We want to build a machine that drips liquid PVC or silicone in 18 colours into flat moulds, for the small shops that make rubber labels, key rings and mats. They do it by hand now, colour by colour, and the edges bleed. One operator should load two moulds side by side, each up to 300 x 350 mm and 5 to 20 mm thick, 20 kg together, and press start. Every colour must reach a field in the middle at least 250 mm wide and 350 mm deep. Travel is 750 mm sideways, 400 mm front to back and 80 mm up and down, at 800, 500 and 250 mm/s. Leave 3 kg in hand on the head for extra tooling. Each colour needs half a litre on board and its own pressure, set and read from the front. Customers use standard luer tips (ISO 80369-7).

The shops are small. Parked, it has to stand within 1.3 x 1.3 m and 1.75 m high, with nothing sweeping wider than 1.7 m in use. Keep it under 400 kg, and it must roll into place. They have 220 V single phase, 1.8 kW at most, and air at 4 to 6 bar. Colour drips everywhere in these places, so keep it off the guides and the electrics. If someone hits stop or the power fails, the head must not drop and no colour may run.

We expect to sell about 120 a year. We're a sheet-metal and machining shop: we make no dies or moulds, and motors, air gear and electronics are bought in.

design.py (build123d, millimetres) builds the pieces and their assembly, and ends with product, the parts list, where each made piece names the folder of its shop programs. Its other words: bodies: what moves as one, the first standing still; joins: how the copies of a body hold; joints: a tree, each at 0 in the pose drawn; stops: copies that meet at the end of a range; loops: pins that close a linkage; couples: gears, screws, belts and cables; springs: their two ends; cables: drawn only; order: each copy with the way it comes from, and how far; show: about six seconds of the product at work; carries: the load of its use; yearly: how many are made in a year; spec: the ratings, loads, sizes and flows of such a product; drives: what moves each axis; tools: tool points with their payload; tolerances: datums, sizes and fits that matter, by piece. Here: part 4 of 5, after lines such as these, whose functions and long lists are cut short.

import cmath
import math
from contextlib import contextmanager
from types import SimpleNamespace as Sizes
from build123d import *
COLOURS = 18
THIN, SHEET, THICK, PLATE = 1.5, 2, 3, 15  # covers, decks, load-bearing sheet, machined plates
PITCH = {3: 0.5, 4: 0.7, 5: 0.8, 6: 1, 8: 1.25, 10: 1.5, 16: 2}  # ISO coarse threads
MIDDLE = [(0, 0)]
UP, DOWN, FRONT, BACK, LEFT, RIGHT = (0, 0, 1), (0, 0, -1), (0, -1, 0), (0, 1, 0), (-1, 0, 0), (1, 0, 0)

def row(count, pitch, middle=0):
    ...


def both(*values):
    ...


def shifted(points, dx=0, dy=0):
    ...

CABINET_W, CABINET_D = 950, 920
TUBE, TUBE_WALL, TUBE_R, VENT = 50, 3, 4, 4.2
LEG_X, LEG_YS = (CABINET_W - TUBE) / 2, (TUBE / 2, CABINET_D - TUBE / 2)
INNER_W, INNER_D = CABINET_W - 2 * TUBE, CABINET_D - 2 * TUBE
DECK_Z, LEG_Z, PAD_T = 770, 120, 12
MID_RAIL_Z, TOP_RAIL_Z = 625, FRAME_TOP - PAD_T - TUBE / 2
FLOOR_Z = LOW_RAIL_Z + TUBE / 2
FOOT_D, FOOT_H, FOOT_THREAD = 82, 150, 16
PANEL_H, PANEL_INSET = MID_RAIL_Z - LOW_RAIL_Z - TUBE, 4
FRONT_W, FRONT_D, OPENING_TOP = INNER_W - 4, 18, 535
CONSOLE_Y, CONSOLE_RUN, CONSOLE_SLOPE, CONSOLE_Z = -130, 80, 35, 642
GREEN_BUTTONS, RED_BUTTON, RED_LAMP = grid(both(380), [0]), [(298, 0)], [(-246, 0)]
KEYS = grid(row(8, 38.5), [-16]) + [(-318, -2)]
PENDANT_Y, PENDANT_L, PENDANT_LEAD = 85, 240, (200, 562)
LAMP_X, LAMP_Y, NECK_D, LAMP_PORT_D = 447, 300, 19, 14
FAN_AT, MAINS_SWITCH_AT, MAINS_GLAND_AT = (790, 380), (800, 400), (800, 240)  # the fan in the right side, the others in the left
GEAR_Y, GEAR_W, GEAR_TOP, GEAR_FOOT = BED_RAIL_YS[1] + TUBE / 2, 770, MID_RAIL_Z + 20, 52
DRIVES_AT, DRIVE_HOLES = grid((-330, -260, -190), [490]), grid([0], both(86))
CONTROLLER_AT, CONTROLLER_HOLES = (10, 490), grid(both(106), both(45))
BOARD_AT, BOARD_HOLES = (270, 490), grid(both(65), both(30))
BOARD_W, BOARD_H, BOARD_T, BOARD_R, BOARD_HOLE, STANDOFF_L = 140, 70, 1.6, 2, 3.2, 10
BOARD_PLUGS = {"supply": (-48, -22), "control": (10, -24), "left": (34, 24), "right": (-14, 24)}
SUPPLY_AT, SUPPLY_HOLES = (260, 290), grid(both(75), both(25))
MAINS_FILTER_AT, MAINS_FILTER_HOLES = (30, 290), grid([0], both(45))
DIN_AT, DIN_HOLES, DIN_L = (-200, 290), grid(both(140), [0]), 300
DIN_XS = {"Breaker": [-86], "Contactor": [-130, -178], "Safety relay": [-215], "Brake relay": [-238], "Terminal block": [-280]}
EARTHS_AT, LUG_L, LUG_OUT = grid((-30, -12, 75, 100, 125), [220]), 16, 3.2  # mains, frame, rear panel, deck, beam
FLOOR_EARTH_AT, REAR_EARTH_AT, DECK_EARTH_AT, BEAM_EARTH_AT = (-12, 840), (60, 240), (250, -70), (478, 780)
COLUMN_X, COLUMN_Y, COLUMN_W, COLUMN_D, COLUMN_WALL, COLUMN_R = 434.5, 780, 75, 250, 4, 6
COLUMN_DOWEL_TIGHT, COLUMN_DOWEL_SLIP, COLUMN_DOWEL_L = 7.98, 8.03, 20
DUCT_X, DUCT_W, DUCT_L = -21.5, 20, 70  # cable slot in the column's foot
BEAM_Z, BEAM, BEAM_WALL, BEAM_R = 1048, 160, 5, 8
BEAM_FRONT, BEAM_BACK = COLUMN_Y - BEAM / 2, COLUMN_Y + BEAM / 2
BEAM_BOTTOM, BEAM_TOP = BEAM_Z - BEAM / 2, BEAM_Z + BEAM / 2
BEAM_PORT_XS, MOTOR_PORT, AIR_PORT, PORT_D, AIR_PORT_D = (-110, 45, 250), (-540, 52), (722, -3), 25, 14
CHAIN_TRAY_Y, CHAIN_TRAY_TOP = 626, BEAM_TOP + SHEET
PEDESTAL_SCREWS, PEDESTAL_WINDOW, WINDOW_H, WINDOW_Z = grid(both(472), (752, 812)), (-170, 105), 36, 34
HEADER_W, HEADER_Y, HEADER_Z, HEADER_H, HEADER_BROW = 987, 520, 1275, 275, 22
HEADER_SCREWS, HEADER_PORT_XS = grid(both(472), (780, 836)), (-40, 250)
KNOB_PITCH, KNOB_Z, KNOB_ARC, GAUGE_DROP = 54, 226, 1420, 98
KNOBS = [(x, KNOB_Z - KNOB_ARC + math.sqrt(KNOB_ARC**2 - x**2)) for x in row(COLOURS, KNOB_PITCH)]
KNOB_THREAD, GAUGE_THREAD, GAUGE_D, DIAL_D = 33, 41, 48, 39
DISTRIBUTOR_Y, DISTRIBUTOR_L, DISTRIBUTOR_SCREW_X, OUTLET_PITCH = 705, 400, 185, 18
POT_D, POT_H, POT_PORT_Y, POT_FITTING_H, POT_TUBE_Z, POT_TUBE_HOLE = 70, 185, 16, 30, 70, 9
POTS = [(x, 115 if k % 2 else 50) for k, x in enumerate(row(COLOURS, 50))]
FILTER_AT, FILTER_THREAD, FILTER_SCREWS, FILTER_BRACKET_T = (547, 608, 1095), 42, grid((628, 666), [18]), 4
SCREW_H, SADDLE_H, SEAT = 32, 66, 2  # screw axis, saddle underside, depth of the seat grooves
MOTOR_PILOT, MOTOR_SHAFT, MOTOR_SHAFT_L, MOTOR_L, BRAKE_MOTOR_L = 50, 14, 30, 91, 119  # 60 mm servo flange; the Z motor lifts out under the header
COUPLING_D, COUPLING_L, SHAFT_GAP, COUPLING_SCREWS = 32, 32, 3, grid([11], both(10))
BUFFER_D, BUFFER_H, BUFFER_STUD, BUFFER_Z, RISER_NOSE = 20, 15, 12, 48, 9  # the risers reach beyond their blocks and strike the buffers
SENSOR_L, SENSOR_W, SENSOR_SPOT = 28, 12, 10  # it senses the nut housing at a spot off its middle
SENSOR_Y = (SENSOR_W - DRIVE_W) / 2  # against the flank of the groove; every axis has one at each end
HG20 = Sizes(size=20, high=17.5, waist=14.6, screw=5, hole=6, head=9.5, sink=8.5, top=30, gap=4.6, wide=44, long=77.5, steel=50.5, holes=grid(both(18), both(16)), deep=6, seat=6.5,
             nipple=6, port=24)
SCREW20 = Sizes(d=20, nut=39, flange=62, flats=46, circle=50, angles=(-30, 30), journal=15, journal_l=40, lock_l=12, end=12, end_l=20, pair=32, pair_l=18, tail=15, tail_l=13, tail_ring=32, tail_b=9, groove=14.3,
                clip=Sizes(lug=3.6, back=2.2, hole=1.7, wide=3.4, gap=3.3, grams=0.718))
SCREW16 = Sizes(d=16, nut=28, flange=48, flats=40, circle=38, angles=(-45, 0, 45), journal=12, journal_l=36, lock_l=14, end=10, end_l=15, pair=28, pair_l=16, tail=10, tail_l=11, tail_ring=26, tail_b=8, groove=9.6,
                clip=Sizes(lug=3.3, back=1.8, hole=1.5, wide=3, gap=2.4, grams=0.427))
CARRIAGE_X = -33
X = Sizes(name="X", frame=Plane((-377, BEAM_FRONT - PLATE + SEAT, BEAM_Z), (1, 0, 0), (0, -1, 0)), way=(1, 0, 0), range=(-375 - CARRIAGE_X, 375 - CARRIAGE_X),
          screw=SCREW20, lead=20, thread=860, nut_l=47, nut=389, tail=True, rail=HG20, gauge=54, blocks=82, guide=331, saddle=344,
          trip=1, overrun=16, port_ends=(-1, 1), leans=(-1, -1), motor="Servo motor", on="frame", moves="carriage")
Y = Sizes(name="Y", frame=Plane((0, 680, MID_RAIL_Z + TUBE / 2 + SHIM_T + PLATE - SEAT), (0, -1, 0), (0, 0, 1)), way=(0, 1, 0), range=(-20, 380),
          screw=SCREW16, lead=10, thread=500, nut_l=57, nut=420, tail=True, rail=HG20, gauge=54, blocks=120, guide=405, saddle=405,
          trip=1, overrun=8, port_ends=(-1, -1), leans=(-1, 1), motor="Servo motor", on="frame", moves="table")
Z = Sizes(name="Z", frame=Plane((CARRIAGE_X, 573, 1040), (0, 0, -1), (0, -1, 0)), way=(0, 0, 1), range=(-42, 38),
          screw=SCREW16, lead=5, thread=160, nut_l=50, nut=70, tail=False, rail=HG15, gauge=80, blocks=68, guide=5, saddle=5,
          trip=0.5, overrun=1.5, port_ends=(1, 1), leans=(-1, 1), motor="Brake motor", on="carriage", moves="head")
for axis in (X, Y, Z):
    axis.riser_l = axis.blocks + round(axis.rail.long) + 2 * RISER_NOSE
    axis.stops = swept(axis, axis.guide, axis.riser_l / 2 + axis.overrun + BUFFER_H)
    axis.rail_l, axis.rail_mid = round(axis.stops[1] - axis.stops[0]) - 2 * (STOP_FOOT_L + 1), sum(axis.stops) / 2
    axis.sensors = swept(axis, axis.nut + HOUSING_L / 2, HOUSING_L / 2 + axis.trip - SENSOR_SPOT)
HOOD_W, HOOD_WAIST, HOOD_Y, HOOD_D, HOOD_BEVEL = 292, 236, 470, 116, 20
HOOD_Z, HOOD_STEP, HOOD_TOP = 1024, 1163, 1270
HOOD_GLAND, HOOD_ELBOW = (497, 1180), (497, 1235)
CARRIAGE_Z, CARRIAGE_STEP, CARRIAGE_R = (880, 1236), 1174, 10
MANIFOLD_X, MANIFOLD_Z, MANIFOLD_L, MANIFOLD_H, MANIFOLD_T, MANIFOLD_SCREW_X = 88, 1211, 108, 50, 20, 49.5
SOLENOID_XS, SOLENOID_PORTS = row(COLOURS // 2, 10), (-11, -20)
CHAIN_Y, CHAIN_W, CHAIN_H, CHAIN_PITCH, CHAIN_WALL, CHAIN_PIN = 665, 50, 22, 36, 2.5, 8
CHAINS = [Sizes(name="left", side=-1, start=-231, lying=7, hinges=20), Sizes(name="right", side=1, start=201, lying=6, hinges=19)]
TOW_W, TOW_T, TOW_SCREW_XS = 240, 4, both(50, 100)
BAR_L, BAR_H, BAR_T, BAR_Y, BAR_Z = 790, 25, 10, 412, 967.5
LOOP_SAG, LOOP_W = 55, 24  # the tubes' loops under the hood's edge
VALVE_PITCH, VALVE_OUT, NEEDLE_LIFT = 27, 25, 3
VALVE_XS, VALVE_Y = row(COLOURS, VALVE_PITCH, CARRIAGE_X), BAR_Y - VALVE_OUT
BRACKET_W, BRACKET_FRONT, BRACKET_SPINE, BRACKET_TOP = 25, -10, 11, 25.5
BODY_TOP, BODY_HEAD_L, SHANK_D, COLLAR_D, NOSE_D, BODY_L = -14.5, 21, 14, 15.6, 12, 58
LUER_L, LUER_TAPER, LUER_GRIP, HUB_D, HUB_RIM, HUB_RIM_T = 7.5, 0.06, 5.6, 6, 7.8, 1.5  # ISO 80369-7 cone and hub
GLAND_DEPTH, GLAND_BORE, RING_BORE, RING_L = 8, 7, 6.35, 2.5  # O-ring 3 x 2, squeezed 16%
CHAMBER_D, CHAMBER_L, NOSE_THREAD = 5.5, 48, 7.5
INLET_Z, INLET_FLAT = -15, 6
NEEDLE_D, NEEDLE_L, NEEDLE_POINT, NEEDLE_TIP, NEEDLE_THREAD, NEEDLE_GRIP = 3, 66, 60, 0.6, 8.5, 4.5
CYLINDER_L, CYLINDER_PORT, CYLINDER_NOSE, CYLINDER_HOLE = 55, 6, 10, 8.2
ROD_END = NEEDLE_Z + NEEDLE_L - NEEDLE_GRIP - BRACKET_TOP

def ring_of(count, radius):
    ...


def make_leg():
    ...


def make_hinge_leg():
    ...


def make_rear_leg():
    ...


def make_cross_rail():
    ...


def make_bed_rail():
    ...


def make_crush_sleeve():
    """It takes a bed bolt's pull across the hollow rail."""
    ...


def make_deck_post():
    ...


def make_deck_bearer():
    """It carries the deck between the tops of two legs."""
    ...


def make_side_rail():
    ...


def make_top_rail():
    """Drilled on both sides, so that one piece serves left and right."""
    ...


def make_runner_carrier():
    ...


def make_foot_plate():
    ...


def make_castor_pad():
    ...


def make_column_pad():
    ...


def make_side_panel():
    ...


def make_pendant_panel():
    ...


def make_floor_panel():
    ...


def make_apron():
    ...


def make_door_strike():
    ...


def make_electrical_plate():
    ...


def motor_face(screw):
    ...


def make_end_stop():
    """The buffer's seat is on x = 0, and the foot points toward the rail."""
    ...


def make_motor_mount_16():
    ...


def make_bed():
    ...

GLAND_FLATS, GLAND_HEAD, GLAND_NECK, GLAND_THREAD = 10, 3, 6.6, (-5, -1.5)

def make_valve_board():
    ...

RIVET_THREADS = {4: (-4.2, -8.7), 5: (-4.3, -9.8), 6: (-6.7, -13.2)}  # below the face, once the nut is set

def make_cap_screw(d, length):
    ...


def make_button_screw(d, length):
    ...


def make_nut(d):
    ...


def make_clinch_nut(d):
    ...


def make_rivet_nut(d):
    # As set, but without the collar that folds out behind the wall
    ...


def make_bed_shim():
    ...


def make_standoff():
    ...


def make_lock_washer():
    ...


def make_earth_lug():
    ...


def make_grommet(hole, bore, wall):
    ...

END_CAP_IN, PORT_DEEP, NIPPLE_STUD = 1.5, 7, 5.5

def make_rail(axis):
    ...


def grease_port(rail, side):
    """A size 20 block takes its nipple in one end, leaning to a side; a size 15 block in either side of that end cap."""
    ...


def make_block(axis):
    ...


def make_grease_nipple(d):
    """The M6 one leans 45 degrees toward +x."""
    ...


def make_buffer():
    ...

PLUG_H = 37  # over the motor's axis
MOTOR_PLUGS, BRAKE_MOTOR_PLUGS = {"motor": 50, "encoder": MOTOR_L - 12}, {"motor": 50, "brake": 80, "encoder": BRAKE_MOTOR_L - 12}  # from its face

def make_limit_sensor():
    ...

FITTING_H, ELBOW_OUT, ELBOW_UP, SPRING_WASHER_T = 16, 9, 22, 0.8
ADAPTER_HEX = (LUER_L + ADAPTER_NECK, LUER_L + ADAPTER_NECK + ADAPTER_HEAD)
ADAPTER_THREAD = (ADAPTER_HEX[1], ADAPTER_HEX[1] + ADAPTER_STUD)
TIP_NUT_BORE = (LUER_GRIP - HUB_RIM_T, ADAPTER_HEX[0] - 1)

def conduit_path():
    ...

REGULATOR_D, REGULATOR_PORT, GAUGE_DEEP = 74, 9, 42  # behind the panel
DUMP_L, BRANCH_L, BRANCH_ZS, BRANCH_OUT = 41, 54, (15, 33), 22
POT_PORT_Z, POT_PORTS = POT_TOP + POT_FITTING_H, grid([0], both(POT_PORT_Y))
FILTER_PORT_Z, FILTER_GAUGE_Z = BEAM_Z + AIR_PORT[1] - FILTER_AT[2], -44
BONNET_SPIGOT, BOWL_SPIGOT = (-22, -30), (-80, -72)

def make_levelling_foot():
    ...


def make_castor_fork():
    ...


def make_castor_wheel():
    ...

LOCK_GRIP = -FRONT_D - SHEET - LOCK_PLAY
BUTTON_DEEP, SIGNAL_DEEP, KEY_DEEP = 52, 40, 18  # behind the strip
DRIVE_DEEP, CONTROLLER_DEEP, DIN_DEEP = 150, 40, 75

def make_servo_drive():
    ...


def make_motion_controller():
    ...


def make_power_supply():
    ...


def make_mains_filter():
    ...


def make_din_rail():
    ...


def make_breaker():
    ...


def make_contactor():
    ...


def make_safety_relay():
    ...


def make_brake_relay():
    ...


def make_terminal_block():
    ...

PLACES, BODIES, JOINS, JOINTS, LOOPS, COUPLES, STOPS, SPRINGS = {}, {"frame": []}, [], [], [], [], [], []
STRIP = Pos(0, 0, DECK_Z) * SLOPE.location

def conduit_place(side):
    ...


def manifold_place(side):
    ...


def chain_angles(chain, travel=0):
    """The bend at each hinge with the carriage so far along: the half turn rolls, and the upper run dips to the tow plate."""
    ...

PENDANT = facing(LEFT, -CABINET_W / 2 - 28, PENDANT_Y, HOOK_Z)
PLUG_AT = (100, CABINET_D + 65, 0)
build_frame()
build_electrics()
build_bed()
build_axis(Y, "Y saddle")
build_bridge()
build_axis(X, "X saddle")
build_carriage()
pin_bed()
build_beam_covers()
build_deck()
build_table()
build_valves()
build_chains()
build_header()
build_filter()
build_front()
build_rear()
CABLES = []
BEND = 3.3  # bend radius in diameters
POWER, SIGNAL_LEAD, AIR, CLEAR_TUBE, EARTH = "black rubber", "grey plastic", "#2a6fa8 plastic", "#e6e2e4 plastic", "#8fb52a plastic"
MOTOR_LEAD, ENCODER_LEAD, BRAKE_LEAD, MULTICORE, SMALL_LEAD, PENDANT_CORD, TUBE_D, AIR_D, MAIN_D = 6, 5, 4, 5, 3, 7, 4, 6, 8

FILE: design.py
TUBE_LANES, TUBE_LAYER, LEAD_LAYER = row(COLOURS // 2, 4.2), -4, 2.2  # across a drag chain, and from its pitch line
LOW_RUN, HIGH_RUN = CHAIN_TRAY_TOP + CHAIN_H / 2, CARRIAGE_Z[1] + TOW_T + CHAIN_H / 2
WINDOW_RUN = CHAIN_TRAY_TOP + WINDOW_Z - 6
MAINS_IN, MAINS_OUT = PANEL_INSET + 38 - CABINET_W / 2, -CABINET_W / 2 - 55  # the cord, inside and outside its gland
OVER_RAILS, UNDER_RAILS = MID_RAIL_Z + TUBE / 2 + 12, MID_RAIL_Z - TUBE / 2 - 12


def laid(body, d, *corners):
    """A run from corner to corner, rounded at each."""
    points = [Vector(corner) for corner in corners]
    ways = [(b - a).normalized() for a, b in zip(points, points[1:])]
    through = [(points[0], ways[0])]
    for corner, before, after in zip(points[1:], ways, ways[1:]):
        reach = max(d, BEND * d * math.tan(math.radians(before.get_angle(after)) / 2))
        through += [(corner - before * reach, before), (corner + after * reach, after)]
    return [passing(body, *point) for point in through + [(points[-1], ways[-1])]]


def passing(body, point, way):
    return [body, [round(v, 2) for v in point], [round(v, 4) for v in way]]


def cable(d, finish, through):
    CABLES.append({"d": d, "finish": finish, "through": through})


def fixed_cable(d, finish, *corners):
    cable(d, finish, laid("frame", d, *corners))


def terminal(unit, dx, dz, out):
    return Vector(unit[0] + dx, GEAR_Y + SHEET + out, unit[1] + dz)


def drive_plug(axis, plug):
    return terminal(DRIVES_AT["XZY".index(axis.name)], 0, row(4, 36)[("mains", "command", "motor", "encoder").index(plug)], DRIVE_DEEP + 8)

def controller_plug(plug, pin, upper=True):
    return terminal(CONTROLLER_AT, row(4, 46)[plug] + row(7, 5)[pin], 48 if upper else -48, CONTROLLER_DEEP + 8)


def din_terminal(module, dx, dz=32, n=0):
    return terminal((DIN_XS[module][n], DIN_AT[1]), dx, dz, DIN_DEEP - 15)


def board_plug(name):
    x, y = BOARD_PLUGS[name]
    return terminal(BOARD_AT, -x, y, STANDOFF_L - SHEET + BOARD_T)


def behind(point, y):
    return Vector(point.X, y, point.Z)


def motor_plug(axis, plug, side):
    along = motor_face(axis.screw) - (BRAKE_MOTOR_PLUGS if axis is Z else MOTOR_PLUGS)[plug]
    return axis.frame.from_local_coords((along, 11 * side, SCREW_H + PLUG_H))


def loom(d, finish, a, b, z, ya=0, yb=0):
    """From terminal to terminal by the loom between the two rows of gear, or by the one below them."""
    ya, yb = max(ya, a.Y + 4 * d), max(yb, b.Y + 4 * d)
    fixed_cable(d, finish, a, behind(a, ya), (a.X, ya, z), (b.X, yb, z), behind(b, yb), b)


def up_column(start, y, z, duct, high):
    """Corners from a terminal, across the cabinet and up through a column into the beam."""
    x, duct_y = duct
    rise = [(start.X, y, z)] if z != start.Z else []
    return [start, behind(start, y), *rise, (x, y, z), (x, duct_y, z), (x, duct_y, high)]


def through_chain(chain, d, lane, layer, before, after):
    """Out of the pedestal's window, through a drag chain and on to the carriage."""
    y, window_x = CHAIN_Y + lane, before[-1][0]
    points = [passing(body, (place * Pos(CHAIN_PITCH / 2, -chain.side * lane, layer)).position, place.x_axis.direction) for body, place in chain.links]
    entry = laid("frame", d, *before, (window_x, BEAM_FRONT + 12, before[-1][2]), (window_x, y, LOW_RUN - layer), points[0][1])
    return entry + points[1:-1] + laid("carriage", d, points[-1][1], (after[0][0], y, HIGH_RUN + layer), *after)


def to_window(x, y, z):
    """Corners from the beam's inside, up through one of its ports."""
    return [(x, y, z), (x, y, WINDOW_RUN)]


def wire_earths():
    """From the mains cord to the electrical plate, and from there to frame, rear panel, deck and beam."""
    mains, frame, rear, deck, beam = (terminal(at, 0, LUG_L, LUG_OUT) for at in EARTHS_AT)
    (gland_y, gland_z), low, over = MAINS_GLAND_AT, mains.Z + 22, mains.Z + 64

    def bond(lug, level, *corners):
        fixed_cable(SMALL_LEAD, EARTH, lug, (lug.X, lug.Y, level), *corners)

    bond(mains, over, (mains.X, 860, over), (MAINS_IN, 860, over), (MAINS_IN, gland_y, over), (MAINS_IN, gland_y, gland_z + 30))
    (x, y), floor = FLOOR_EARTH_AT, FLOOR_Z + THIN + LUG_OUT
    bond(frame, low, (x, y - 40, low), (x, y - 40, floor), (x, y - LUG_L, floor))
    (x, z), y, slack = REAR_EARTH_AT, CABINET_D - LUG_OUT, 320
    bond(rear, low, (rear.X, 800, low), (rear.X, 800, floor), (x + slack, 800, floor), (x + slack, 870, floor), (x, 870, floor), (x, 870, over), (x, y, over), (x, y, z + LUG_L))
    (x, y), z = DECK_EARTH_AT, CONSOLE_Z + SHEET + THIN + LUG_OUT
    bond(deck, low, (deck.X, 855, low), (deck.X, 855, OVER_RAILS), (x, 855, OVER_RAILS), (x, y + 60, OVER_RAILS), (x, y + 30, z), (x, y + LUG_L, z))
    (x, y), z, duct = BEAM_EARTH_AT, BEAM_BOTTOM + BEAM_WALL + LUG_OUT, (COLUMN_X + DUCT_X + 6, COLUMN_Y - 13)
    bond(beam, low, (beam.X, duct[1], low), (*duct, low), (*duct, z + 35), (x - 30, y, z + 35), (x - 30, y, z), (x - LUG_L, y, z))


def wire_supply():
    (gland_y, gland_z), (switch_y, switch_z), (plug_x, plug_y, _) = MAINS_GLAND_AT, MAINS_SWITCH_AT, PLUG_AT
    fixed_cable(MAIN_D, POWER, (plug_x - 22.5, plug_y, 12), (-LEG_X + 80, plug_y, 12), (MAINS_OUT, plug_y, gland_z - 60), (MAINS_OUT, gland_y, gland_z), (MAINS_IN, gland_y, gland_z), (MAINS_IN, switch_y, switch_z - 11))
    breaker, x = din_terminal("Breaker", 0), MAINS_IN + 12
    fixed_cable(MOTOR_LEAD, POWER, (x, switch_y, switch_z), (x + 25, switch_y, switch_z), (x + 25, 900, switch_z), (breaker.X, 900, switch_z), behind(breaker, 900), breaker)
    loom(5, POWER, din_terminal("Breaker", 0, -32), terminal(MAINS_FILTER_AT, 0, -28, 32), 205)
    loom(5, POWER, terminal(MAINS_FILTER_AT, -10, 28, 32), din_terminal("Contactor", 16), 358, 790, 790)
    loom(5, POWER, din_terminal("Contactor", 10, -32), din_terminal("Contactor", 10, -32, 1), 215)
    loom(5, POWER, terminal(MAINS_FILTER_AT, 10, 28, 32), terminal(SUPPLY_AT, -102, -30, 18), 358, 760, 760)
    loom(5, POWER, terminal(SUPPLY_AT, -96, 30, 18), din_terminal("Terminal block", -25), 364, 745, 782)
    for k, axis in enumerate((X, Z, Y)):
        loom(5, POWER, din_terminal("Contactor", 7 * k - 10, n=1), drive_plug(axis, "mains"), 358 + 6 * k, 830)
        command, port = drive_plug(axis, "command"), controller_plug(0, 5 - 2 * k, False)
        fixed_cable(4, SIGNAL_LEAD, command, behind(command, 906 - 6 * k), behind(port, 906 - 6 * k), port)
        loom(SMALL_LEAD, SIGNAL_LEAD, din_terminal("Safety relay", 6 * k - 6, 38), command + (-5.5, 0, -9), 378 + 4 * k, 790)  # enable
    loom(SMALL_LEAD, POWER, din_terminal("Terminal block", -15), controller_plug(1, 3, False), 376)
    loom(SMALL_LEAD, POWER, din_terminal("Safety relay", 0), board_plug("supply"), 380, 826, 774)  # the solenoids' 24 V
    loom(SMALL_LEAD, POWER, din_terminal("Terminal block", 25), din_terminal("Safety relay", -6), 350)
    for n in range(2):
        loom(SMALL_LEAD, SIGNAL_LEAD, din_terminal("Safety relay", 6 * n, -32), din_terminal("Contactor", -10, -32, n), 226 + 4 * n, 782, 782)  # coil
        loom(SMALL_LEAD, SIGNAL_LEAD, din_terminal("Safety relay", 6 * n, -44), din_terminal("Contactor", -18, -32, n), 218 + 4 * n)  # mirror contact
    loom(SMALL_LEAD, POWER, din_terminal("Terminal block", 25, -32), din_terminal("Safety relay", -6, -44), 222)  # the brake's 24 V
    loom(SMALL_LEAD, POWER, din_terminal("Safety relay", -6, -32), din_terminal("Brake relay", -4, -32), 230, 782, 782)
    loom(SMALL_LEAD, SIGNAL_LEAD, din_terminal("Brake relay", 4), drive_plug(Z, "command") + (5.5, 0, -9), 390, 815)  # the Z drive's brake output
    loom(SMALL_LEAD, SIGNAL_LEAD, din_terminal("Safety relay", 6, 44), controller_plug(2, 3, False), 384)
    loom(MOTOR_LEAD, SIGNAL_LEAD, controller_plug(3, 3, False), board_plug("control"), 395, yb=774)
    feed, (fan_y, fan_z), x = din_terminal("Terminal block", 5), FAN_AT, CABINET_W / 2 - 18
    fixed_cable(SMALL_LEAD, POWER, feed, behind(feed, 800), (feed.X, 800, 388), (x - 60, 800, 388), (x - 60, fan_y, fan_z - 80), (x, fan_y, fan_z - 80), (x, fan_y, fan_z - 60))
    feed, x = din_terminal("Terminal block", 15), INNER_W / 2 - 40
    fixed_cable(SMALL_LEAD, POWER, feed, behind(feed, 806), (feed.X, 806, 392), (x, 806, 392), (x, 806, OVER_RAILS), (x, LAMP_Y, OVER_RAILS), (LAMP_X, LAMP_Y, OVER_RAILS), (LAMP_X, LAMP_Y, DECK_Z - 8))


def wire_console():
    """One flat loom runs back over the rails, left of the bed."""
    devices = sorted([(*at, BUTTON_DEEP) for at in GREEN_BUTTONS + RED_BUTTON] + [(*at, SIGNAL_DEEP) for at in RED_LAMP] + [(*at, KEY_DEEP) for at in KEYS])
    relay = {GREEN_BUTTONS[0]: din_terminal("Safety relay", -6, 44), RED_BUTTON[0]: din_terminal("Safety relay", 0, 44)}
    for k, (x, y, deep) in enumerate(devices):
        start, out = ((STRIP * Pos(x, y, THIN - reach)).position for reach in (deep, deep + 8))
        lane, across = 4 * k - 270, 60 + 4 * k
        end = relay.get((x, y)) or controller_plug(*divmod(k, 7))
        drop_x, drop_y, drop_z = (4 * (x > 0) - 135, 815, 400) if (x, y) in relay else (end.X, 780, UNDER_RAILS - 30)
        fixed_cable(SMALL_LEAD, SIGNAL_LEAD, start, out, (x, -20, OVER_RAILS), (x, across - 30, OVER_RAILS), (lane, across, OVER_RAILS), (lane, GEAR_Y + 20, OVER_RAILS),
                    (lane, GEAR_Y + 20, MID_RAIL_Z), (drop_x, drop_y, UNDER_RAILS), *([(drop_x, drop_y, drop_z), (end.X, drop_y, drop_z - 35)] if (x, y) in relay else []), behind(end, drop_y), end)
    foot, (y, z), end = (PENDANT * Pos(0, -PENDANT_L, 0)).position, PENDANT_LEAD, controller_plug(2, 0)
    outside, inside = -CABINET_W / 2 - 47, 20 - INNER_W / 2
    fixed_cable(PENDANT_CORD, SIGNAL_LEAD, foot, foot - (0, 0, 25), (outside, y, foot.Z - 25), (outside, y, z), (inside, y, z), (inside, 750, UNDER_RAILS - 12), (end.X - 50, 750, UNDER_RAILS - 12),
                (end.X, 795, UNDER_RAILS - 12), behind(end, 795), end)


def wire_axes():
    left, right = CHAINS
    for plug, d, finish, k in (("motor", MOTOR_LEAD, POWER, 0), ("encoder", ENCODER_LEAD, SIGNAL_LEAD, 1)):
        duct_x = 6 * k - COLUMN_X - DUCT_X - 6
        start, end = drive_plug(Y, plug), motor_plug(Y, plug, -1)
        fixed_cable(d, finish, start, behind(start, 900 - 15 * k), (start.X + 8 * k, 900 - 15 * k, UNDER_RAILS - 10 * k), (start.X + 8 * k, end.Y, UNDER_RAILS - 10 * k),
                    (start.X + 8 * k, end.Y, end.Z), end)
        start, end = drive_plug(X, plug), motor_plug(X, plug, 1)
        port_x, port_z, duct_y = MOTOR_PORT[0] + 5 - 7 * k, BEAM_Z + MOTOR_PORT[1], COLUMN_Y - 6
        fixed_cable(d, finish, *up_column(start, 885, start.Z, (duct_x, duct_y), port_z + 8 * k), (port_x, duct_y, port_z + 8 * k), (port_x, BEAM_FRONT + 25, port_z), (port_x, end.Y, port_z),
                    end + (0, 0, 10), end)
        start, end = drive_plug(Z, plug), motor_plug(Z, plug, 1)
        x, duct_y, high = CARRIAGE_X + 35 + 9 * k, COLUMN_Y + 6, BEAM_Z - 40 * k
        before = up_column(start, 894, start.Z, (duct_x, duct_y), high) + to_window(BEAM_PORT_XS[1] + 4 - 8 * k, duct_y, high)
        after = [(x, end.Y + 18 * k, HIGH_RUN + LEAD_LAYER), (x - 12 * k, end.Y, end.Z), end]
        cable(d, finish, through_chain(right, d, 13 - 10 * k, LEAD_LAYER, before, after))

    duct_x = COLUMN_X + DUCT_X
    for k, way in enumerate((1, -1)):
        def from_sensor(axis, deep):
            hole = sum(axis.sensors) / 2 - 3 * way
            corners = (hole, 0, -deep), (hole, 0, 3), (hole, SENSOR_Y, 3), (axis.sensors[k] + SENSOR_L / 2 * way, SENSOR_Y, 3)
            return [axis.frame.from_local_coords(corner) for corner in corners]

        start, lead = controller_plug(2, 2 + k), from_sensor(Y, Y.frame.origin.Z - UNDER_RAILS)
        x, y = GEAR_W / 2 + 8 + 4 * k, GEAR_Y + 30 + 4 * k
        fixed_cable(SMALL_LEAD, SIGNAL_LEAD, start, behind(start, 770), (start.X, 770, UNDER_RAILS), (start.X, y, UNDER_RAILS), (x, y, UNDER_RAILS), (x, lead[0].Y, UNDER_RAILS), *lead)
        duct_y = COLUMN_Y - 8 + 4 * k
        fixed_cable(SMALL_LEAD, SIGNAL_LEAD, *up_column(controller_plug(2, 4 + k), 825, 570 + 4 * k, (duct_x, duct_y), BEAM_Z), *from_sensor(X, duct_y - X.frame.origin.Y))
    for k, along in enumerate(Z.sensors):
        duct_y, high = COLUMN_Y + 8 * k, BEAM_Z + 20 - 4 * k
        before = up_column(controller_plug(3, k), 825, 578 + 4 * k, (duct_x, duct_y), high) + to_window(BEAM_PORT_XS[0] - 2 - 4 * k, COLUMN_Y, high)
        end = Z.frame.from_local_coords((along, SENSOR_Y - SENSOR_W / 2, 4.5))
        x, y, clear = end.X - 2, end.Y - 4 * k, Z.frame.origin.Z
        after = [(x, y, HIGH_RUN + LEAD_LAYER), (x, y, clear + 50), (x - 12 - 4 * k, end.Y, clear), (x - 12 - 4 * k, end.Y, end.Z), end]
        cable(SMALL_LEAD, SIGNAL_LEAD, through_chain(left, SMALL_LEAD, 5 - 4 * k, LEAD_LAYER, before, after))
    start, end, duct_y, high = din_terminal("Brake relay", -4), motor_plug(Z, "brake", -1), COLUMN_Y + 12, BEAM_Z + 12
    before = up_column(start, 840, start.Z, (-duct_x, duct_y), high) + to_window(BEAM_PORT_XS[0] + 2, COLUMN_Y + 6, high)
    after = [(end.X - 16, end.Y, HIGH_RUN + LEAD_LAYER), end - (16, 0, 0), end]
    cable(BRAKE_LEAD, POWER, through_chain(left, BRAKE_LEAD, 12, LEAD_LAYER, before, after))

    for chain, port_x in zip(CHAINS, BEAM_PORT_XS):
        duct_y, high = COLUMN_Y + 3 * chain.side - 3, BEAM_Z + 30
        before = up_column(board_plug(chain.name), 840, 560 + 4 * chain.side, (duct_x + 6, duct_y), high) + to_window(port_x - 5 * chain.side, COLUMN_Y - 5, high)
        x, y = CARRIAGE_X + chain.side * 80, Z.frame.origin.Y - SEAT - MANIFOLD_T - 12
        cable(MULTICORE, SIGNAL_LEAD, through_chain(chain, MULTICORE, -6, LEAD_LAYER, before, [(x, y, HIGH_RUN + LEAD_LAYER), (x, y, MANIFOLD_Z + MANIFOLD_H / 2)]))

    x, level = HEADER_PORT_XS[1] - 5, HEADER_Z + THIN + 15
    for start, y, duct_y, end in ((din_terminal("Safety relay", 6), 866, COLUMN_Y - 4, Vector(DISTRIBUTOR_L / 2 + 23.5, DISTRIBUTOR_Y + 11, level + 72)),
                                  (controller_plug(3, 3), 825, COLUMN_Y + 4, Vector(-DISTRIBUTOR_L / 2 - 35, DISTRIBUTOR_Y + 11, level))):
        top = level + (72 if end.X > 0 else 40)
        corners = [*up_column(start, y, start.Z + 48, (duct_x - 4, duct_y), BEAM_Z + 45), (x, duct_y, BEAM_Z + 45), (x, duct_y, top), (end.X - 5, duct_y, top), end]
        for side, colour in zip(both(0.8), ("red plastic", "black plastic")):
            fixed_cable(2, colour, *(Vector(corner) + (side, side, side) for corner in corners))


def pipe_air():
    """The manifolds branch off ahead of the dump valve: a stop vents the pots, while air still holds the needles shut."""
    (x, y, _), branch_x = FILTER_AT, DISTRIBUTOR_L / 2 + DUMP_L
    port_y, port_z, riser_x, level = AIR_PORT[0], BEAM_Z + AIR_PORT[1], HEADER_PORT_XS[1] + 4, HEADER_Z + THIN + 15
    fixed_cable(MAIN_D, POWER, (x, y + 48, port_z), (x, port_y, port_z), (COLUMN_X, port_y, port_z), (riser_x, COLUMN_Y, port_z - 15), (riser_x, COLUMN_Y, level + 60),
                (riser_x + 70, DISTRIBUTOR_Y, level + 60), (riser_x + 70, DISTRIBUTOR_Y, level), (branch_x + BRANCH_L, DISTRIBUTOR_Y, level))
    for chain, outlet in zip(CHAINS, BRANCH_ZS):
        def out(dx):
            return CARRIAGE_X + chain.side * dx

        x, (elbow_y, elbow_z), top = HEADER_PORT_XS[0] + 8 * chain.side, HOOD_ELBOW, HIGH_RUN + LEAD_LAYER
        y = DISTRIBUTOR_Y + 49 + 4 * chain.side
        before = [(branch_x + outlet, DISTRIBUTOR_Y + BRANCH_OUT, level), (branch_x + outlet, y, level), (x + 42, y, level), (x, COLUMN_Y, level), (x, COLUMN_Y, WINDOW_RUN)]
        after = [(out(86), 605, top), (out(HOOD_W / 2 + 14), 605, top), (out(HOOD_W / 2 + 14), elbow_y + 45, elbow_z), (out(HOOD_W / 2 + 14), elbow_y + 20, elbow_z)]
        cable(AIR_D, POWER, through_chain(chain, AIR_D, -14, LEAD_LAYER, before, after))
        supply = (manifold_place(chain.side) * Pos(-chain.side * MANIFOLD_SCREW_X, 18, MANIFOLD_T)).position
        cable(AIR_D, POWER, laid("carriage", AIR_D, (out(HOOD_W / 2 - 12), elbow_y, elbow_z), (out(80), elbow_y, elbow_z), behind(supply, elbow_y), supply))
    back = HEADER_Y + REGULATOR_D
    for outlet, (x, up), (pot_x, pot_y) in zip(row(COLOURS, OUTLET_PITCH), KNOBS, POTS):
        z, gauge_z, hole_z = HEADER_Z + up, HEADER_Z + up - GAUGE_DROP, HEADER_Z + POT_TUBE_Z
        fixed_cable(TUBE_D, AIR, (outlet, DISTRIBUTOR_Y, level + 29), (outlet, DISTRIBUTOR_Y, level + 105), (x, back + 45, z - REGULATOR_PORT), (x, back, z - REGULATOR_PORT))
        fixed_cable(TUBE_D, AIR, (x, HEADER_Y + 48, z - 32), (x, HEADER_Y + 48, z - 45), (x, back, z - 70), (x, back, gauge_z), (x, HEADER_Y + GAUGE_DEEP, gauge_z))
        fixed_cable(TUBE_D, AIR, (x, back, z + REGULATOR_PORT), (x, COLUMN_Y, z + REGULATOR_PORT), (pot_x, BEAM_BACK - 35, hole_z),
                    (pot_x, BEAM_BACK + pot_y + POT_PORT_Y, hole_z), (pot_x, BEAM_BACK + pot_y + POT_PORT_Y, POT_PORT_Z))


def pipe_valves():
    """To each valve: its colour, air to open from under the hood, and air to shut through a conduit."""
    path, half = conduit_path(), COLOURS // 2
    bundle, cylinder_z, mouth_z = ring_of(half - 1, 5.4) + MIDDLE, BAR_Z + BRACKET_TOP, HOOD_Z + 4
    stations = [edge @ u for edge in path.order_edges() for u in (0.25, 0.5, 0.75, 1)], [edge % u for edge in path.order_edges() for u in (0.25, 0.5, 0.75, 1)]
    for n, (x, (pot_x, pot_y)) in enumerate(zip(VALVE_XS, POTS)):
        chain = CHAINS[n >= half]
        side, k = chain.side, n - half if n >= half else half - 1 - n  # k counts from the middle outward
        lane = -TUBE_LANES[k]
        window_x, high = PEDESTAL_WINDOW[n >= half] - side * (24 - lane), POT_PORT_Z + 15 + 5 * k
        hood_x, hood_y = CARRIAGE_X + side * (59 - lane), HOOD_Y + 8
        port_y = BEAM_BACK + pot_y - POT_PORT_Y
        before = [(pot_x, port_y, POT_PORT_Z), (pot_x, port_y, high), (pot_x, BEAM_BACK + 5, high), (window_x, COLUMN_Y + 45, high),
                  (window_x, COLUMN_Y + 15, high), (window_x, COLUMN_Y - 30, WINDOW_RUN)]
        elbow_y, gap_x = VALVE_Y - INLET_FLAT - ELBOW_OUT, x - side * VALVE_PITCH / 2
        cable(TUBE_D, CLEAR_TUBE, through_chain(chain, TUBE_D, lane, TUBE_LAYER, before, [(hood_x, hood_y, HIGH_RUN + TUBE_LAYER), (hood_x, hood_y, mouth_z)])
              + hanging((hood_x, hood_y, mouth_z), (gap_x, VALVE_Y + 12, cylinder_z + 22))
              + laid("head", TUBE_D, (gap_x, VALVE_Y + 12, cylinder_z + 22), (gap_x, elbow_y - 2, cylinder_z + 22), (x, elbow_y, BAR_Z + 8), (x, elbow_y, BAR_Z + BODY_TOP + INLET_Z + ELBOW_UP)))

        opens, shuts = ((manifold_place(side) * Pos(side * SOLENOID_XS[k], z, MANIFOLD_T + 3)).position for z in SOLENOID_PORTS)
        hood_x, hood_y, fitting = CARRIAGE_X + side * (36 - lane), HOOD_Y + 15, (x, VALVE_Y + 7.5 + FITTING_H, cylinder_z + CYLINDER_PORT)
        cable(TUBE_D, CLEAR_TUBE, laid("carriage", TUBE_D, opens, behind(opens, hood_y), (hood_x, hood_y, HOOD_STEP - 70), (hood_x, hood_y, mouth_z))
              + hanging((hood_x, hood_y, mouth_z), fitting) + [passing("head", fitting, FRONT)])

        conduit, (across, beside) = Plane(conduit_place(side)), bundle[k]
        inside = [passing("carriage", conduit.from_local_coords(point + Vector(-way.Y * across, way.X * across, beside)), conduit.from_local_coords(way) - conduit.origin) for point, way in zip(*stations)]
        (_, y, z), run = inside[0][1], abs(inside[-1][1][0] - x)
        top = cylinder_z + CYLINDER_L + FITTING_H
        crest = (x + side * 0.36 * run, VALVE_Y + 4, top + 0.24 * run)
        cable(TUBE_D, CLEAR_TUBE, laid("carriage", TUBE_D, shuts, behind(shuts, shuts.Y - 12), (shuts.X, y, z), inside[0][1]) + inside[1:] + [passing("head", crest, (-side, 0, 0)), passing("head", (x, VALVE_Y, top), DOWN)])


def hanging(mouth, end):
    """The sag of a tube between the hood's mouth and a valve, which takes up the Z stroke."""
    low, high = Vector(*mouth[:2], HOOD_Z - LOOP_SAG), Vector(end[0], end[1] + 22, end[2])
    onward = Vector(high.X - low.X, high.Y - low.Y).normalized()
    return laid("head", TUBE_D, mouth, low, low + onward * LOOP_W, high, end)[1:-1]


wire_supply()
wire_earths()
wire_console()
wire_axes()
pipe_air()
pipe_valves()


RING_R = 36


def make_show():
    steps, now = [], {"X": 0, "Y": 0}

    def travel(x, y, seconds):
        count = max(1, math.ceil(abs(x - now["X"]) / (CHAIN_PITCH / 2)))
        for k in range(1, count + 1):
            move = {"X": now["X"] + (x - now["X"]) * k / count, "Y": now["Y"] + (y - now["Y"]) * k / count}
            for chain in CHAINS:
                rest, bent = chain_angles(chain), chain_angles(chain, move["X"])
                move |= {f"{chain.name} link {n}": bent[n] - rest[n] for n in range(1, chain.hinges)}
            steps.append({"move": move, "seconds": seconds / count, "steady": True})
        now.update(X=x, Y=y)

    for needle, middle in ((1, X.range[1] - RING_R), (COLOURS, X.range[0] + RING_R)):
        ring = shifted(ring_of(12, RING_R), middle, sum(Y.range) / 2)
        travel(*ring[0], 0.9)
        steps.append({"move": {"Z": Z.range[0] + 1}, "seconds": 0.3})
        steps.append({"move": {f"needle {needle}": NEEDLE_LIFT}, "seconds": 0.1})
        for point in ring[1:] + ring[:1]:
            travel(*point, 0.1)
        steps.append({"move": {f"needle {needle}": 0}, "seconds": 0.1})
        steps.append({"move": {"Z": 20}, "seconds": 0.3})
    travel(0, 0, 0.6)
    return steps + [{"move": {"Z": 0}, "seconds": 0.2}]


# ---------------------------------------------------------------- list of pieces
WHITE, BLUE, GREY = "#e4e3dc paint", "#3f7fdc paint", "#7c7f88 anodised aluminium"
S235, DC01, ALUMINIUM = "mild steel S235", "steel DC01", "aluminium 6061-T6"


def made(material, finish, *names):
    return {name: {"folder": name.lower().replace(" ", "_"), "material": material, "finish": finish} for name in names}


def bought(what, material, finish, grams, *threads):
    return {"bought": what, "material": material, "finish": finish, "grams": grams, "threads": [t for group in threads for t in group]}


def thread(d, z, at=MIDDLE, plane=Plane.XY, pitch=None, male=False):
    return [{"male": male, "d": d, "pitch": pitch or PITCH[d], "from": list(plane.from_local_coords((x, y, z[0]))), "to": list(plane.from_local_coords((x, y, z[1])))} for x, y in at]


def stud(d, z, pitch=None):
    return thread(d, z, pitch=pitch, male=True)


BRIGHT_SCREWS = ("Cap screw M3x16, thread lock", "Cap screw M5x16")  # on the valve brackets and the fences
PANEL_PITCH = {12: 0.75, 19: 1, 20: 1.5, 22: 1.5}
PIECES = {
    **made(S235, WHITE, "Leg", "Hinge leg", "Rear leg", "Cross rail", "Bed rail", "Crush sleeve", "Deck post", "Deck bearer", "Deck rib", "Side rail", "Top rail", "Runner carrier", "Foot plate", "Castor pad", "Column pad",
           "Column", "Column foot", "Column cap", "Beam", "Beam pad", "End lug", "Left end plate", "Right end plate", "Rail plate", "Pedestal", "Pot rack"),
    **made(DC01, WHITE, "Side panel", "Pendant panel", "Floor panel", "Apron", "Door strike", "Rear panel", "Deck", "Console floor", "Skirt", "Chain tray",
           "Pedestal end", "Header face", "Header roof", "Header end", "Header back"),
    **made(DC01, BLUE, "Door", "Drawer front", "Drawer tray", "Beam cover", "Hood"),
    **made(S235, "black paint", "Filter bracket", "Pendant hook", "Tow plate"),
    **made("galvanised steel DX51D", "zinc steel", "Electrical plate", "Gutter"),
    **made("stainless steel 304", "#6f655c paint", "Control strip"),
    **made("stainless steel 304", "stainless steel", "Name plate", "Nut shim", "Valve spring"),
    **made(S235, "blackened steel", "Bed", "Bearing cap 20", "Bearing cap 16"),
    **made("steel C45", "blackened steel", "Bearing spacer 20", "Bearing spacer 16"),
    **made("steel C45", "nickel", "Valve bar"),
    **made(ALUMINIUM, "aluminium", "Motor mount 20", "Motor mount 16", "Nut housing 20", "Nut housing 16", "Tail support 20", "Tail support 16", "End stop", "X riser", "Y riser", "Z riser",
           "X saddle", "Y saddle", "Z slide", "Carriage plate", "Table web", "Bar arm", "Valve bracket"),
    **made(ALUMINIUM, GREY, "Mould table", "Side fence", "Back fence", "Packing plate"),
    **made("stainless steel 303", "stainless steel", "Valve body", "Valve needle", "Valve gland"),
    **made("acetal (POM)", "white plastic", "Valve seat"),
    **made("FR4", "green plastic", "Valve board"),
}
PIECES["Valve body"]["threads"] = thread(8, (0, 1.5 - GLAND_DEPTH), pitch=1) + thread(8, (-BODY_L, NOSE_THREAD - BODY_L), pitch=1)
PIECES["Valve needle"]["threads"] = stud(NEEDLE_D, (NEEDLE_L, NEEDLE_L - NEEDLE_THREAD))
PIECES["Valve gland"]["threads"] = stud(8, GLAND_THREAD, 1)

for name in PLACES:
    kind, _, size = name.partition(",")[0].rpartition(" ")
    standard = {"Cap screw": "ISO4762", "Button screw": "ISO7380", "Earth screw": "ISO7380", "Nut": "ISO4032", "Thin nut": "ISO4035", "Clinch nut": "CLINCH"}.get(kind)
    if standard and name not in PIECES:
        PIECES[name] = {"bought": f"{standard} {size}", "finish": "blackened steel" if kind == "Cap screw" and name not in BRIGHT_SCREWS else "zinc steel"}
    elif kind == "Rivet nut":
        d = int(size[1:])
        PIECES[name] = bought(f"knurled rivet nut {size} with a small countersunk head, as set", "steel", "zinc steel", {4: 1.1, 5: 1.6, 6: 3.8}[d], thread(d, RIVET_THREADS[d]))
    elif kind == "Panel nut":
        d = int(size[1:])
        PIECES[name] = bought(f"hex lock nut {size}x{PANEL_PITCH[d]}", "brass", "nickel", d / 6, thread(d, (0, 3), pitch=PANEL_PITCH[d]))

for axis, rating in ((X, 11.1), (Y, 10.8), (Z, 13.5)):
    s, rail, big = axis.screw, axis.rail, axis.rail is HG20
    guide = f"profile rail and carriage {rail.size}, standard, {axis.rail_l} long, {17.8 if big else 11.4} kN"
    spindle = f"ball screw {s.d} x {axis.lead} with flanged nut, thread {axis.thread} long, {rating} kN"
    PIECES |= {
        f"{axis.name} rail": bought(guide, "bearing steel", "ground steel", round(axis.rail_l * (2.21 if big else 1.45))),
        f"{axis.name} block": bought(guide, "bearing steel", "ground steel", 300 if big else 180, thread(rail.screw, (rail.top, rail.top - rail.deep), rail.holes),
                                     *(thread(rail.nipple, (0, -PORT_DEEP), plane=grease_port(rail, side)) for side in ([1] if big else both(1)))),
        f"{axis.name} ball screw": bought(spindle, "bearing steel", "bright steel", round(axis.thread * s.d**2 * 0.006), stud(s.journal, (-s.journal_l, s.lock_l - s.journal_l), 1)),
        f"{axis.name} ball nut": bought(spindle, "bearing steel", "grey steel", 380 if s is SCREW20 else 230),
    }

for s, pair, ball in ((SCREW20, 7002, 6002), (SCREW16, 7001, 6000)):
    fixed = f"matched pair of sealed angular contact ball bearings {pair} DF, {s.journal} x {s.pair} x {s.pair_l}"
    PIECES |= {
        f"Fixed bearing inner {s.d}": bought(fixed, "bearing steel", "ground steel", 18),
        f"Fixed bearing outer {s.d}": bought(fixed, "bearing steel", "ground steel", 36),
        f"Tail bearing inner {s.d}": {"bought": f"BEARING {ball}"},
        f"Tail bearing outer {s.d}": {"bought": f"BEARING {ball}"},
        f"Circlip {s.d}": bought(f"shaft circlip DIN 471 {s.tail} x 1, groove {s.groove} x 1.1", "spring steel", "blackened steel", s.clip.grams),
        f"Lock nut {s.d}": bought(f"self-locking bearing nut M{s.journal}x1", "steel", "blackened steel", 16, thread(s.journal, (0, 9), pitch=1)),
        f"Coupling {s.d}": bought(f"clamping disc coupling 32 x 32, bores {MOTOR_SHAFT} and {s.end}, 6 N m", "aluminium", "aluminium", 60, thread(3, (0.5, 9), COUPLING_SCREWS, Plane.XZ)),
    }

SERVO = "AC servo motor 400 W 220 V, 60 mm flange, 1.27 N m, 3.8 N m peak, 3500 rpm, 17-bit encoder"
BRAKE_SERVO = SERVO + ", spring-applied brake 24 V 1.3 N m"
DRAG_CHAIN = "drag chain 17 x 40, pitch 36, radius 55"
CYLINDER = "double-acting pen air cylinder 10 x 4, female rod, 47 N at 6 bar"
GAUGE = "panel pressure gauge 40, 0 to 10 bar, with push-in fitting"
FILTER = "air filter regulator G1/4 with metal bowl guard, 10 bar"
FILTER_GAUGE = "pressure gauge 40, back entry G1/8, 0 to 10 bar"
CASTOR = "pressed-steel machine castor with 80 mm nylon wheel, 108 high, 150 kg"
HINGE = "cabinet butt hinge 40 x 40 x 1.5, stainless, 10 kg a pair"
LOCK = "flush cabinet cam lock 30 x 87, cam 50"
RUNNER = "partial-extension ball slide 35 x 300, opens 210, 20 kg"
LAMP = "gooseneck machine work lamp, LED 24 V 3 W"
START = "green push button for a 22 mm hole, metal bezel, momentary, 1 NO"
STOP = "emergency stop button 22 mm, small head, latching, 2 NC"
SIGNAL = "signal lamp 22 mm, LED, 24 V AC/DC, red"
PIECES |= {
    "Servo motor": bought(SERVO, "aluminium", "black paint", 780),
    "Servo motor rotor": bought(SERVO, "steel", "bright steel", 350),
    "Brake motor": bought(BRAKE_SERVO, "aluminium", "black paint", 1150),
    "Brake motor rotor": bought(BRAKE_SERVO, "steel", "bright steel", 350),
    "Buffer": bought("polyurethane stop buffer 20 x 15, 90 Shore A, 1000 N/mm, stud M6 x 12", "polyurethane", "black rubber", 12, stud(6, (0, -BUFFER_STUD))),
    "Grease nipple M6": bought("guide block's grease nipple M6, head at 45 degrees", "steel", "zinc steel", 6.1, stud(6, (0, -NIPPLE_STUD))),
    "Grease nipple M4": bought("guide block's grease nipple M4, straight", "steel", "zinc steel", 2.5, stud(4, (0, -NIPPLE_STUD))),
    "Limit sensor": bought("inductive home and limit sensor 28 x 12 x 7, 24 V", "PBT", "black plastic", 15),
    "Dowel": {"bought": "ISO2338 6x24"},
    "Column dowel": {"bought": f"ISO2338 8x{COLUMN_DOWEL_L}"},
    "Spring pin": bought("slotted spring pin ISO 8752 5 x 20, heavy duty, 17.54 kN", "spring steel", "blackened steel", 1.82),
    "Bridge washer": bought("thick washer DIN 7349 M10, 10.5 x 25 x 4, hardened", "steel", "zinc steel", 12.7),
    "Bracket washer": {"bought": "ISO7089 M3"},
    "Standoff": {"bought": f"STANDOFF M3x{STANDOFF_L}"},
    "Bed shim": bought("peelable laminated shim washer 10.5 x 30 x 1", "stainless steel", "stainless steel", 5),
    "Lock washer": bought("serrated lock washer M4 for earthing", "spring steel", "zinc steel", 0.14),
    "Earth lug": bought("crimped earth ring lug M4, 1.5 mm2", "copper", "tin", 1.2),
    "Cable tie": bought("nylon cable tie 3.6 wide, round a drag chain's bundle", "PA6", "black plastic", 0.6),
    "Beam grommet": bought("open grommet for a 25 hole in a 5 wall", "rubber", "black rubber", 2),
    "Header grommet": bought("open grommet for a 30 hole in a 4.5 wall", "rubber", "black rubber", 2.5),
    "Port grommet": bought("open grommet for a 25 hole in a 10 wall", "rubber", "black rubber", 2.5),
    "Duct grommet": bought("sleeve grommet for a 40 hole, 29 long", "rubber", "black rubber", 10),
    "Hose grommet": bought("open grommet for a 14 hole in a 6 wall", "rubber", "black rubber", 1.4),
    "Lead grommet": bought("open grommet for a 14 hole in a 3 wall", "rubber", "black rubber", 1),
    "Hand hole cap": bought("blind grommet for an 80 hole in a 6 wall", "rubber", "black rubber", 21),
    "Edge trim": bought("rubber edge trim for 3 sheet, 610 long", "rubber", "black rubber", 11),
    "Tube grommet": bought("open grommet for a 9 hole in 1.5 sheet", "rubber", "black rubber", 0.5),
    **{name: bought(DRAG_CHAIN, "PA6", "black plastic", 14) for name in ("Chain link", "Chain fixed end", "Chain moving end")},
    "Valve cylinder": bought(CYLINDER, "stainless steel", "stainless steel", 28, stud(8, (0, -CYLINDER_NOSE), 1), thread(5, (CYLINDER_L, CYLINDER_L - 5)), thread(5, (-7.5, -3), [(0, CYLINDER_PORT)], Plane.XZ)),
    "Cylinder rod": bought(CYLINDER, "stainless steel", "chrome", 8, thread(3, (ROD_END, ROD_END + 6))),
    "Stem seal": {"bought": "ORING 3x2", "material": "rubber FKM"},
    "Seal washer": bought("small washer ISO 7092 M3, 3.2 x 6 x 0.5, A2", "stainless steel 304", "stainless steel", 0.08),
    "Spring seat washer": bought("large or penny washer ISO7093 M3, 9 x 0.8, zinc steel", "steel", "zinc steel", 0.35),
    "Air fitting": bought("miniature push-in pneumatic fitting M5, 4 mm tube, straight, 10 bar", "brass", "nickel", 3, stud(5, (0, -3.5))),
    "Colour elbow": bought("compression elbow M5, 4 mm tube, 10 bar", "stainless steel", "chrome", 8, stud(5, (0, -3.5))),
    "Luer adapter": bought("luer tip adapter ISO 80369-7, stud M8x1, with M10x1 for a retaining nut, 10 bar", "stainless steel", "stainless steel", 8, stud(8, ADAPTER_THREAD, 1),
                           stud(10, (ADAPTER_HEX[0], LUER_L), 1)),
    "Dispensing tip": bought("luer dispensing tip 18 G, all metal", "stainless steel", "stainless steel", 1.6),
    "Tip nut": bought("tip retaining nut M10x1 for luer hubs", "stainless steel", "stainless steel", 3, thread(10, TIP_NUT_BORE, pitch=1)),
    "Solenoid manifold": bought("manifold of nine 10 mm 5/2 solenoid valves, spring return, 24 V 1 W each", "aluminium", "aluminium", 520),

    "Conduit gland": bought("conduit gland M20 for 21 mm corrugated conduit", "PA6", "white plastic", 12, stud(20, (0, -8), 1.5)),
    "Conduit": bought("corrugated conduit 21, 310 long", "PA6", "#d5dbe6 plastic", 26),
    "Bulkhead elbow": bought("push-in bulkhead elbow M12, 6 mm tube", "brass", "nickel", 18, stud(12, (0, -12), 0.75)),
    "Regulator": bought("panel air regulator 0.5 to 7 bar, relieving, with back flow and push-in fittings", "aluminium", "black plastic", 190, stud(KNOB_THREAD, (-THIN, 8), 1.5)),
    "Regulator nut": bought("regulator panel nut M33x1.5", "acetal", "black plastic", 4, thread(KNOB_THREAD, (0, 6), pitch=1.5)),
    "Gauge case": bought(GAUGE, "steel", "chrome", 70, stud(GAUGE_THREAD, (0, -12), 1)),
    "Gauge dial": bought(GAUGE, "aluminium", "#e6ebfa paint", 2),
    "Gauge pointer": bought(GAUGE, "aluminium", "black paint", 0.2),
    "Gauge ring": bought("gauge ring nut M41x1", "steel", "zinc steel", 15, thread(GAUGE_THREAD, (0, 6), pitch=1)),
    "Air distributor": bought("air distributor bar G1/4 with 18 push-in outlets", "aluminium", "aluminium", 850,
                              *(thread(13.16, (x, 0.95 * x), [(0, 15)], Plane.YZ, 1.337) for x in both(DISTRIBUTOR_L / 2)), thread(13.16, (15, 5), [(0, 15)], Plane.XZ, 1.337)),
    "Safety valve": bought("air safety valve G1/4, sealed at 6.5 bar, 1500 l/min", "brass", "brass", 55, stud(13.16, (0, -8), 1.337)),
    "Dump valve": bought("pneumatic solenoid valve 3/2, G1/4, 24 V DC 3 W, closed at rest, with nipple", "aluminium", "aluminium", 210, stud(13.16, (0, -8), 1.337),
                         thread(13.16, (DUMP_L, DUMP_L - 10), pitch=1.337)),
    "Branch fitting": bought("push-in air branch fitting G1/4, one 8 mm and two 6 mm tubes, 10 bar", "brass", "nickel", 60, stud(13.16, (0, -8), 1.337)),
    "Pressure switch": bought("air pressure switch G1/4, 24 V, set to 3.5 bar", "brass", "brass", 70, stud(13.16, (0, -8), 1.337)),
    "Colour pot": bought("stainless pressure pot 0.6 litre, 7 bar, with dip tube", "stainless steel 304", "stainless steel", 750, thread(9.73, (POT_H, POT_H - 8), POT_PORTS, pitch=0.907)),
    "Pot valve": bought("pneumatic 3/2 hand valve G1/8, 4 mm tube, vents its outlet when shut, 10 bar", "PBT", "black plastic", 20, stud(9.73, (0, -7), 0.907)),
    "Pot coupling": bought("self-sealing quick coupling G1/8, 4 mm tube, 10 bar", "stainless steel", "stainless steel", 30, stud(9.73, (0, -7), 0.907)),
    "Filter body": bought(FILTER, "aluminium", "aluminium", 260, thread(13.16, (33, 23), [(0, FILTER_PORT_Z)], Plane.XZ, 1.337), thread(9.73, (29, 21), [(0, FILTER_GAUGE_Z)], Plane.YZ, 0.907),
                          thread(FILTER_THREAD, BONNET_SPIGOT, pitch=1.5), thread(FILTER_THREAD, BOWL_SPIGOT, pitch=1.5)),
    "Filter knob": bought(FILTER, "acetal", "black plastic", 70, stud(FILTER_THREAD, (0, 12), 1.5), stud(FILTER_THREAD, BONNET_SPIGOT, 1.5)),
    "Filter bowl": bought(FILTER, "steel", "stainless steel", 110, stud(FILTER_THREAD, BOWL_SPIGOT, 1.5)),
    "Filter gauge": bought(FILTER_GAUGE, "steel", "black paint", 70, stud(9.73, (0, -7), 0.907)),
    "Filter dial": bought(FILTER_GAUGE, "aluminium", "#e6ebfa paint", 2),
    "Filter pointer": bought(FILTER_GAUGE, "aluminium", "black paint", 0.2),
    "Filter elbow": bought("air inlet elbow G1/4 for 8 mm tube, push-in, 10 bar", "PBT", "#2a6fa8 plastic", 16, stud(13.16, (0, -8), 1.337)),
    "Filter nut": bought("regulator panel nut M42x1.5", "acetal", "black plastic", 7, thread(FILTER_THREAD, (0, 7), pitch=1.5)),
    "Levelling foot": bought("steel levelling foot M16 x 120, base 82, 800 kg", "steel", "chrome", 480, stud(FOOT_THREAD, (64, FOOT_H))),
    "Castor fork": bought(CASTOR, "steel", "zinc steel", 550),
    "Castor wheel": bought(CASTOR, "PA6", "white plastic", 100),
    "Hinge frame leaf": bought(HINGE, "stainless steel", "stainless steel", 16),
    "Hinge door leaf": bought(HINGE, "stainless steel", "stainless steel", 11),
    "Lock body": bought(LOCK, "zinc", "chrome", 70, stud(19, (0, -FRONT_D), 1)),
    "Lock plug": bought(LOCK, "zinc", "chrome", 20, thread(4, (LOCK_GRIP - 2.3, LOCK_GRIP + 4))),
    "Lock cam": bought("cam 50 for a cabinet lock, square hole", "steel", "zinc steel", 16),
    "Drawer pull": bought("snap-in recessed pull 120 x 44", "ABS", "#e8eaee plastic", 22),
    "Runner channel": bought(RUNNER, "steel", "zinc steel", 128),
    "Runner bar": bought(RUNNER, "steel", "zinc steel", 97),
    "Lamp neck": bought(LAMP, "steel", "black plastic", 520, stud(12, (0, -8), 0.75)),
    "Lamp head": bought(LAMP, "aluminium", "chrome", 90),
    "Lamp grip": bought(LAMP, "aluminium", "black paint", 40),
    "Pendant": bought("teach pendant with display and keypad, 24 V 3 W", "ABS", "#c9d0de plastic", 600),
    "Start button": bought(START, "zinc", "chrome", 40, stud(22, (0, -14), 1.5)),
    "Start button cap": bought(START, "PC", "#17a08a plastic", 3),
    "Stop button": bought(STOP, "zinc", "chrome", 50, stud(22, (0, -14), 1.5)),
    "Stop button cap": bought(STOP, "PC", "#e02a38 plastic", 3),
    "Signal lamp": bought(SIGNAL, "PA6", "black plastic", 18, stud(22, (0, -14), 1.5)),
    "Signal lens": bought(SIGNAL, "PC", "#d01820 plastic", 2),
    "Key button": bought("stainless program key for a 12 mm hole, momentary push button, 2 A", "stainless steel 304", "stainless steel", 6, stud(12, (0, -12), 0.75)),
    "Main switch": bought("rotary main switch 230 V 16 A, 2-pole, 22 mm fixing", "PA6", "#d01820 plastic", 90, stud(22, (0, -14), 1.5)),
    "Cable gland": bought("cable gland M20 x 1.5, cable 7 to 13 mm, nylon, IP68", "PA6", "black plastic", 11, stud(20, (0, -9), 1.5)),
    "Mains plug": bought("earthed mains plug 220 V 10 A", "PVC", "black plastic", 45),
    "Fan": bought("axial fan 120 x 120 x 25, 24 V 4 W, 135 m3/h", "PBT", "black plastic", 170),
    "Servo drive": bought("AC servo drive 220 V 400 W, 2.8 A, 8.5 A peak", "aluminium", "dark grey plastic", 900),
    "Motion controller": bought("three-axis motion controller 24 V 10 W, 24 inputs, 24 outputs", "steel", "black paint", 800),
    "Power supply": bought("enclosed power supply 24 V 200 W, 8.8 A, 215 x 115 x 30", "aluminium", "aluminium", 660, thread(4, (0, 5), SUPPLY_HOLES)),
    "Mains filter": bought("mains filter 250 V 10 A", "steel", "nickel", 210),
    "DIN rail": bought("DIN rail EN 60715 35 x 7.5, 300 long", "steel", "zinc steel", 105),
    "Breaker": bought("circuit breaker 230 V C10, 2-pole, for DIN rail", "PA6", "white plastic", 220),
    "Contactor": bought("contactor 230 V 12 A with mirror contact, coil 24 V, for DIN rail", "PA6", "dark grey plastic", 350),
    "Safety relay": bought("two-channel safety relay 24 V, 2 NO at once, 2 NO after an adjustable delay, signal output, for DIN rail", "PA6", "yellow plastic", 180),
    "Brake relay": bought("relay 24 V DC 6 A, coil 24 V, with suppressor, for DIN rail", "PA6", "blue plastic", 60),
    "Terminal block": bought("terminal block, 12 poles, with a fuse 5 x 20 T2A in each 24 V way, for DIN rail", "PA6", "grey plastic", 160),
}


def copies(name, piece):
    return [place * piece for place in PLACES[name]]


if __name__ == "__main__":
    assembly = Compound(children=[
        *copies("Leg", make_leg()),  # Leg
        *copies("Rear leg", make_rear_leg()),  # Rear leg
        *copies("Side rail", make_side_rail()),  # Side rail
        *copies("Top rail", make_top_rail()),  # Top rail
        *copies("Runner carrier", make_runner_carrier()),  # Runner carrier
        *copies("Pendant panel", make_pendant_panel()),  # Pendant panel
        *copies("Column pad", make_column_pad()),  # Column pad
        *copies("Foot plate", make_foot_plate()),  # Foot plate
        *copies("Door strike", make_door_strike()),  # Door strike
        *copies("Cross rail", make_cross_rail()),  # Cross rail
        *copies("Deck bearer", make_deck_bearer()),  # Deck bearer
        *copies("Bed rail", make_bed_rail()),  # Bed rail
        *copies("Floor panel", make_floor_panel()),  # Floor panel
        *copies("Clinch nut M5", make_clinch_nut(5)),  # Clinch nut M5
        *copies("Clinch nut M4", make_clinch_nut(4)),  # Clinch nut M4
        *copies("Hinge leg", make_hinge_leg()),  # Hinge leg
        *copies("Side panel", make_side_panel()),  # Side panel
        *copies("Castor pad", make_castor_pad()),  # Castor pad
        *copies("Crush sleeve", make_crush_sleeve()),  # Crush sleeve
        *copies("Deck post", make_deck_post()),  # Deck post
        *copies("Apron", make_apron()),  # Apron
        *copies("Rivet nut M5", make_rivet_nut(5)),  # Rivet nut M5
        *copies("Rivet nut M4", make_rivet_nut(4)),  # Rivet nut M4
        *copies("Lead grommet", make_grommet(LAMP_PORT_D, 10, TUBE_WALL)),  # Lead grommet
        *copies("Nut M16", make_nut(16)),  # Nut M16
        *copies("Levelling foot", make_levelling_foot()),  # Levelling foot
        *copies("Castor fork", make_castor_fork()),  # Castor fork
        *copies("Castor wheel", make_castor_wheel()),  # Castor wheel
        *copies("Cap screw M8x12", make_cap_screw(8, 12)),  # Cap screw M8x12
        *copies("Electrical plate", make_electrical_plate()),  # Electrical plate
        *copies("Standoff", make_standoff()),  # Standoff
        *copies("Valve board", make_valve_board()),  # Valve board
        *copies("Button screw M3x10", make_button_screw(3, 10)),  # Button screw M3x10
        *copies("Servo drive", make_servo_drive()),  # Servo drive
        *copies("Motion controller", make_motion_controller()),  # Motion controller
        *copies("Mains filter", make_mains_filter()),  # Mains filter
        *copies("DIN rail", make_din_rail()),  # DIN rail
        *copies("Power supply", make_power_supply()),  # Power supply
        *copies("Button screw M4x6", make_button_screw(4, 6)),  # Button screw M4x6
        *copies("Lock washer", make_lock_washer()),  # Lock washer
        *copies("Earth lug", make_earth_lug()),  # Earth lug
        *copies("Earth screw M4x6", make_button_screw(4, 6)),  # Earth screw M4x6
        *copies("Breaker", make_breaker()),  # Breaker
        *copies("Contactor", make_contactor()),  # Contactor
        *copies("Safety relay", make_safety_relay()),  # Safety relay
        *copies("Brake relay", make_brake_relay()),  # Brake relay
        *copies("Terminal block", make_terminal_block()),  # Terminal block
        *copies("Button screw M5x12", make_button_screw(5, 12)),  # Button screw M5x12
        *copies("Button screw M5x6", make_button_screw(5, 6)),  # Button screw M5x6
        *copies("Bed shim", make_bed_shim()),  # Bed shim
        *copies("Bed", make_bed()),  # Bed
        *copies("Cap screw M10x80", make_cap_screw(10, 80)),  # Cap screw M10x80
        *copies("Nut M10", make_nut(10)),  # Nut M10
        *copies("Y rail", make_rail(Y)),  # Y rail
        *copies("Cap screw M5x20", make_cap_screw(5, 20)),  # Cap screw M5x20
        *copies("Y block", make_block(Y)),  # Y block
        *copies("Grease nipple M6", make_grease_nipple(6)),  # Grease nipple M6
        *copies("End stop", make_end_stop()),  # End stop
        *copies("Buffer", make_buffer()),  # Buffer
        *copies("Limit sensor", make_limit_sensor()),  # Limit sensor
        *copies("Button screw M3x10, thread lock", make_button_screw(3, 10)),  # Button screw M3x10, thread lock
        *copies("Motor mount 16", make_motor_mount_16()),  # Motor mount 16
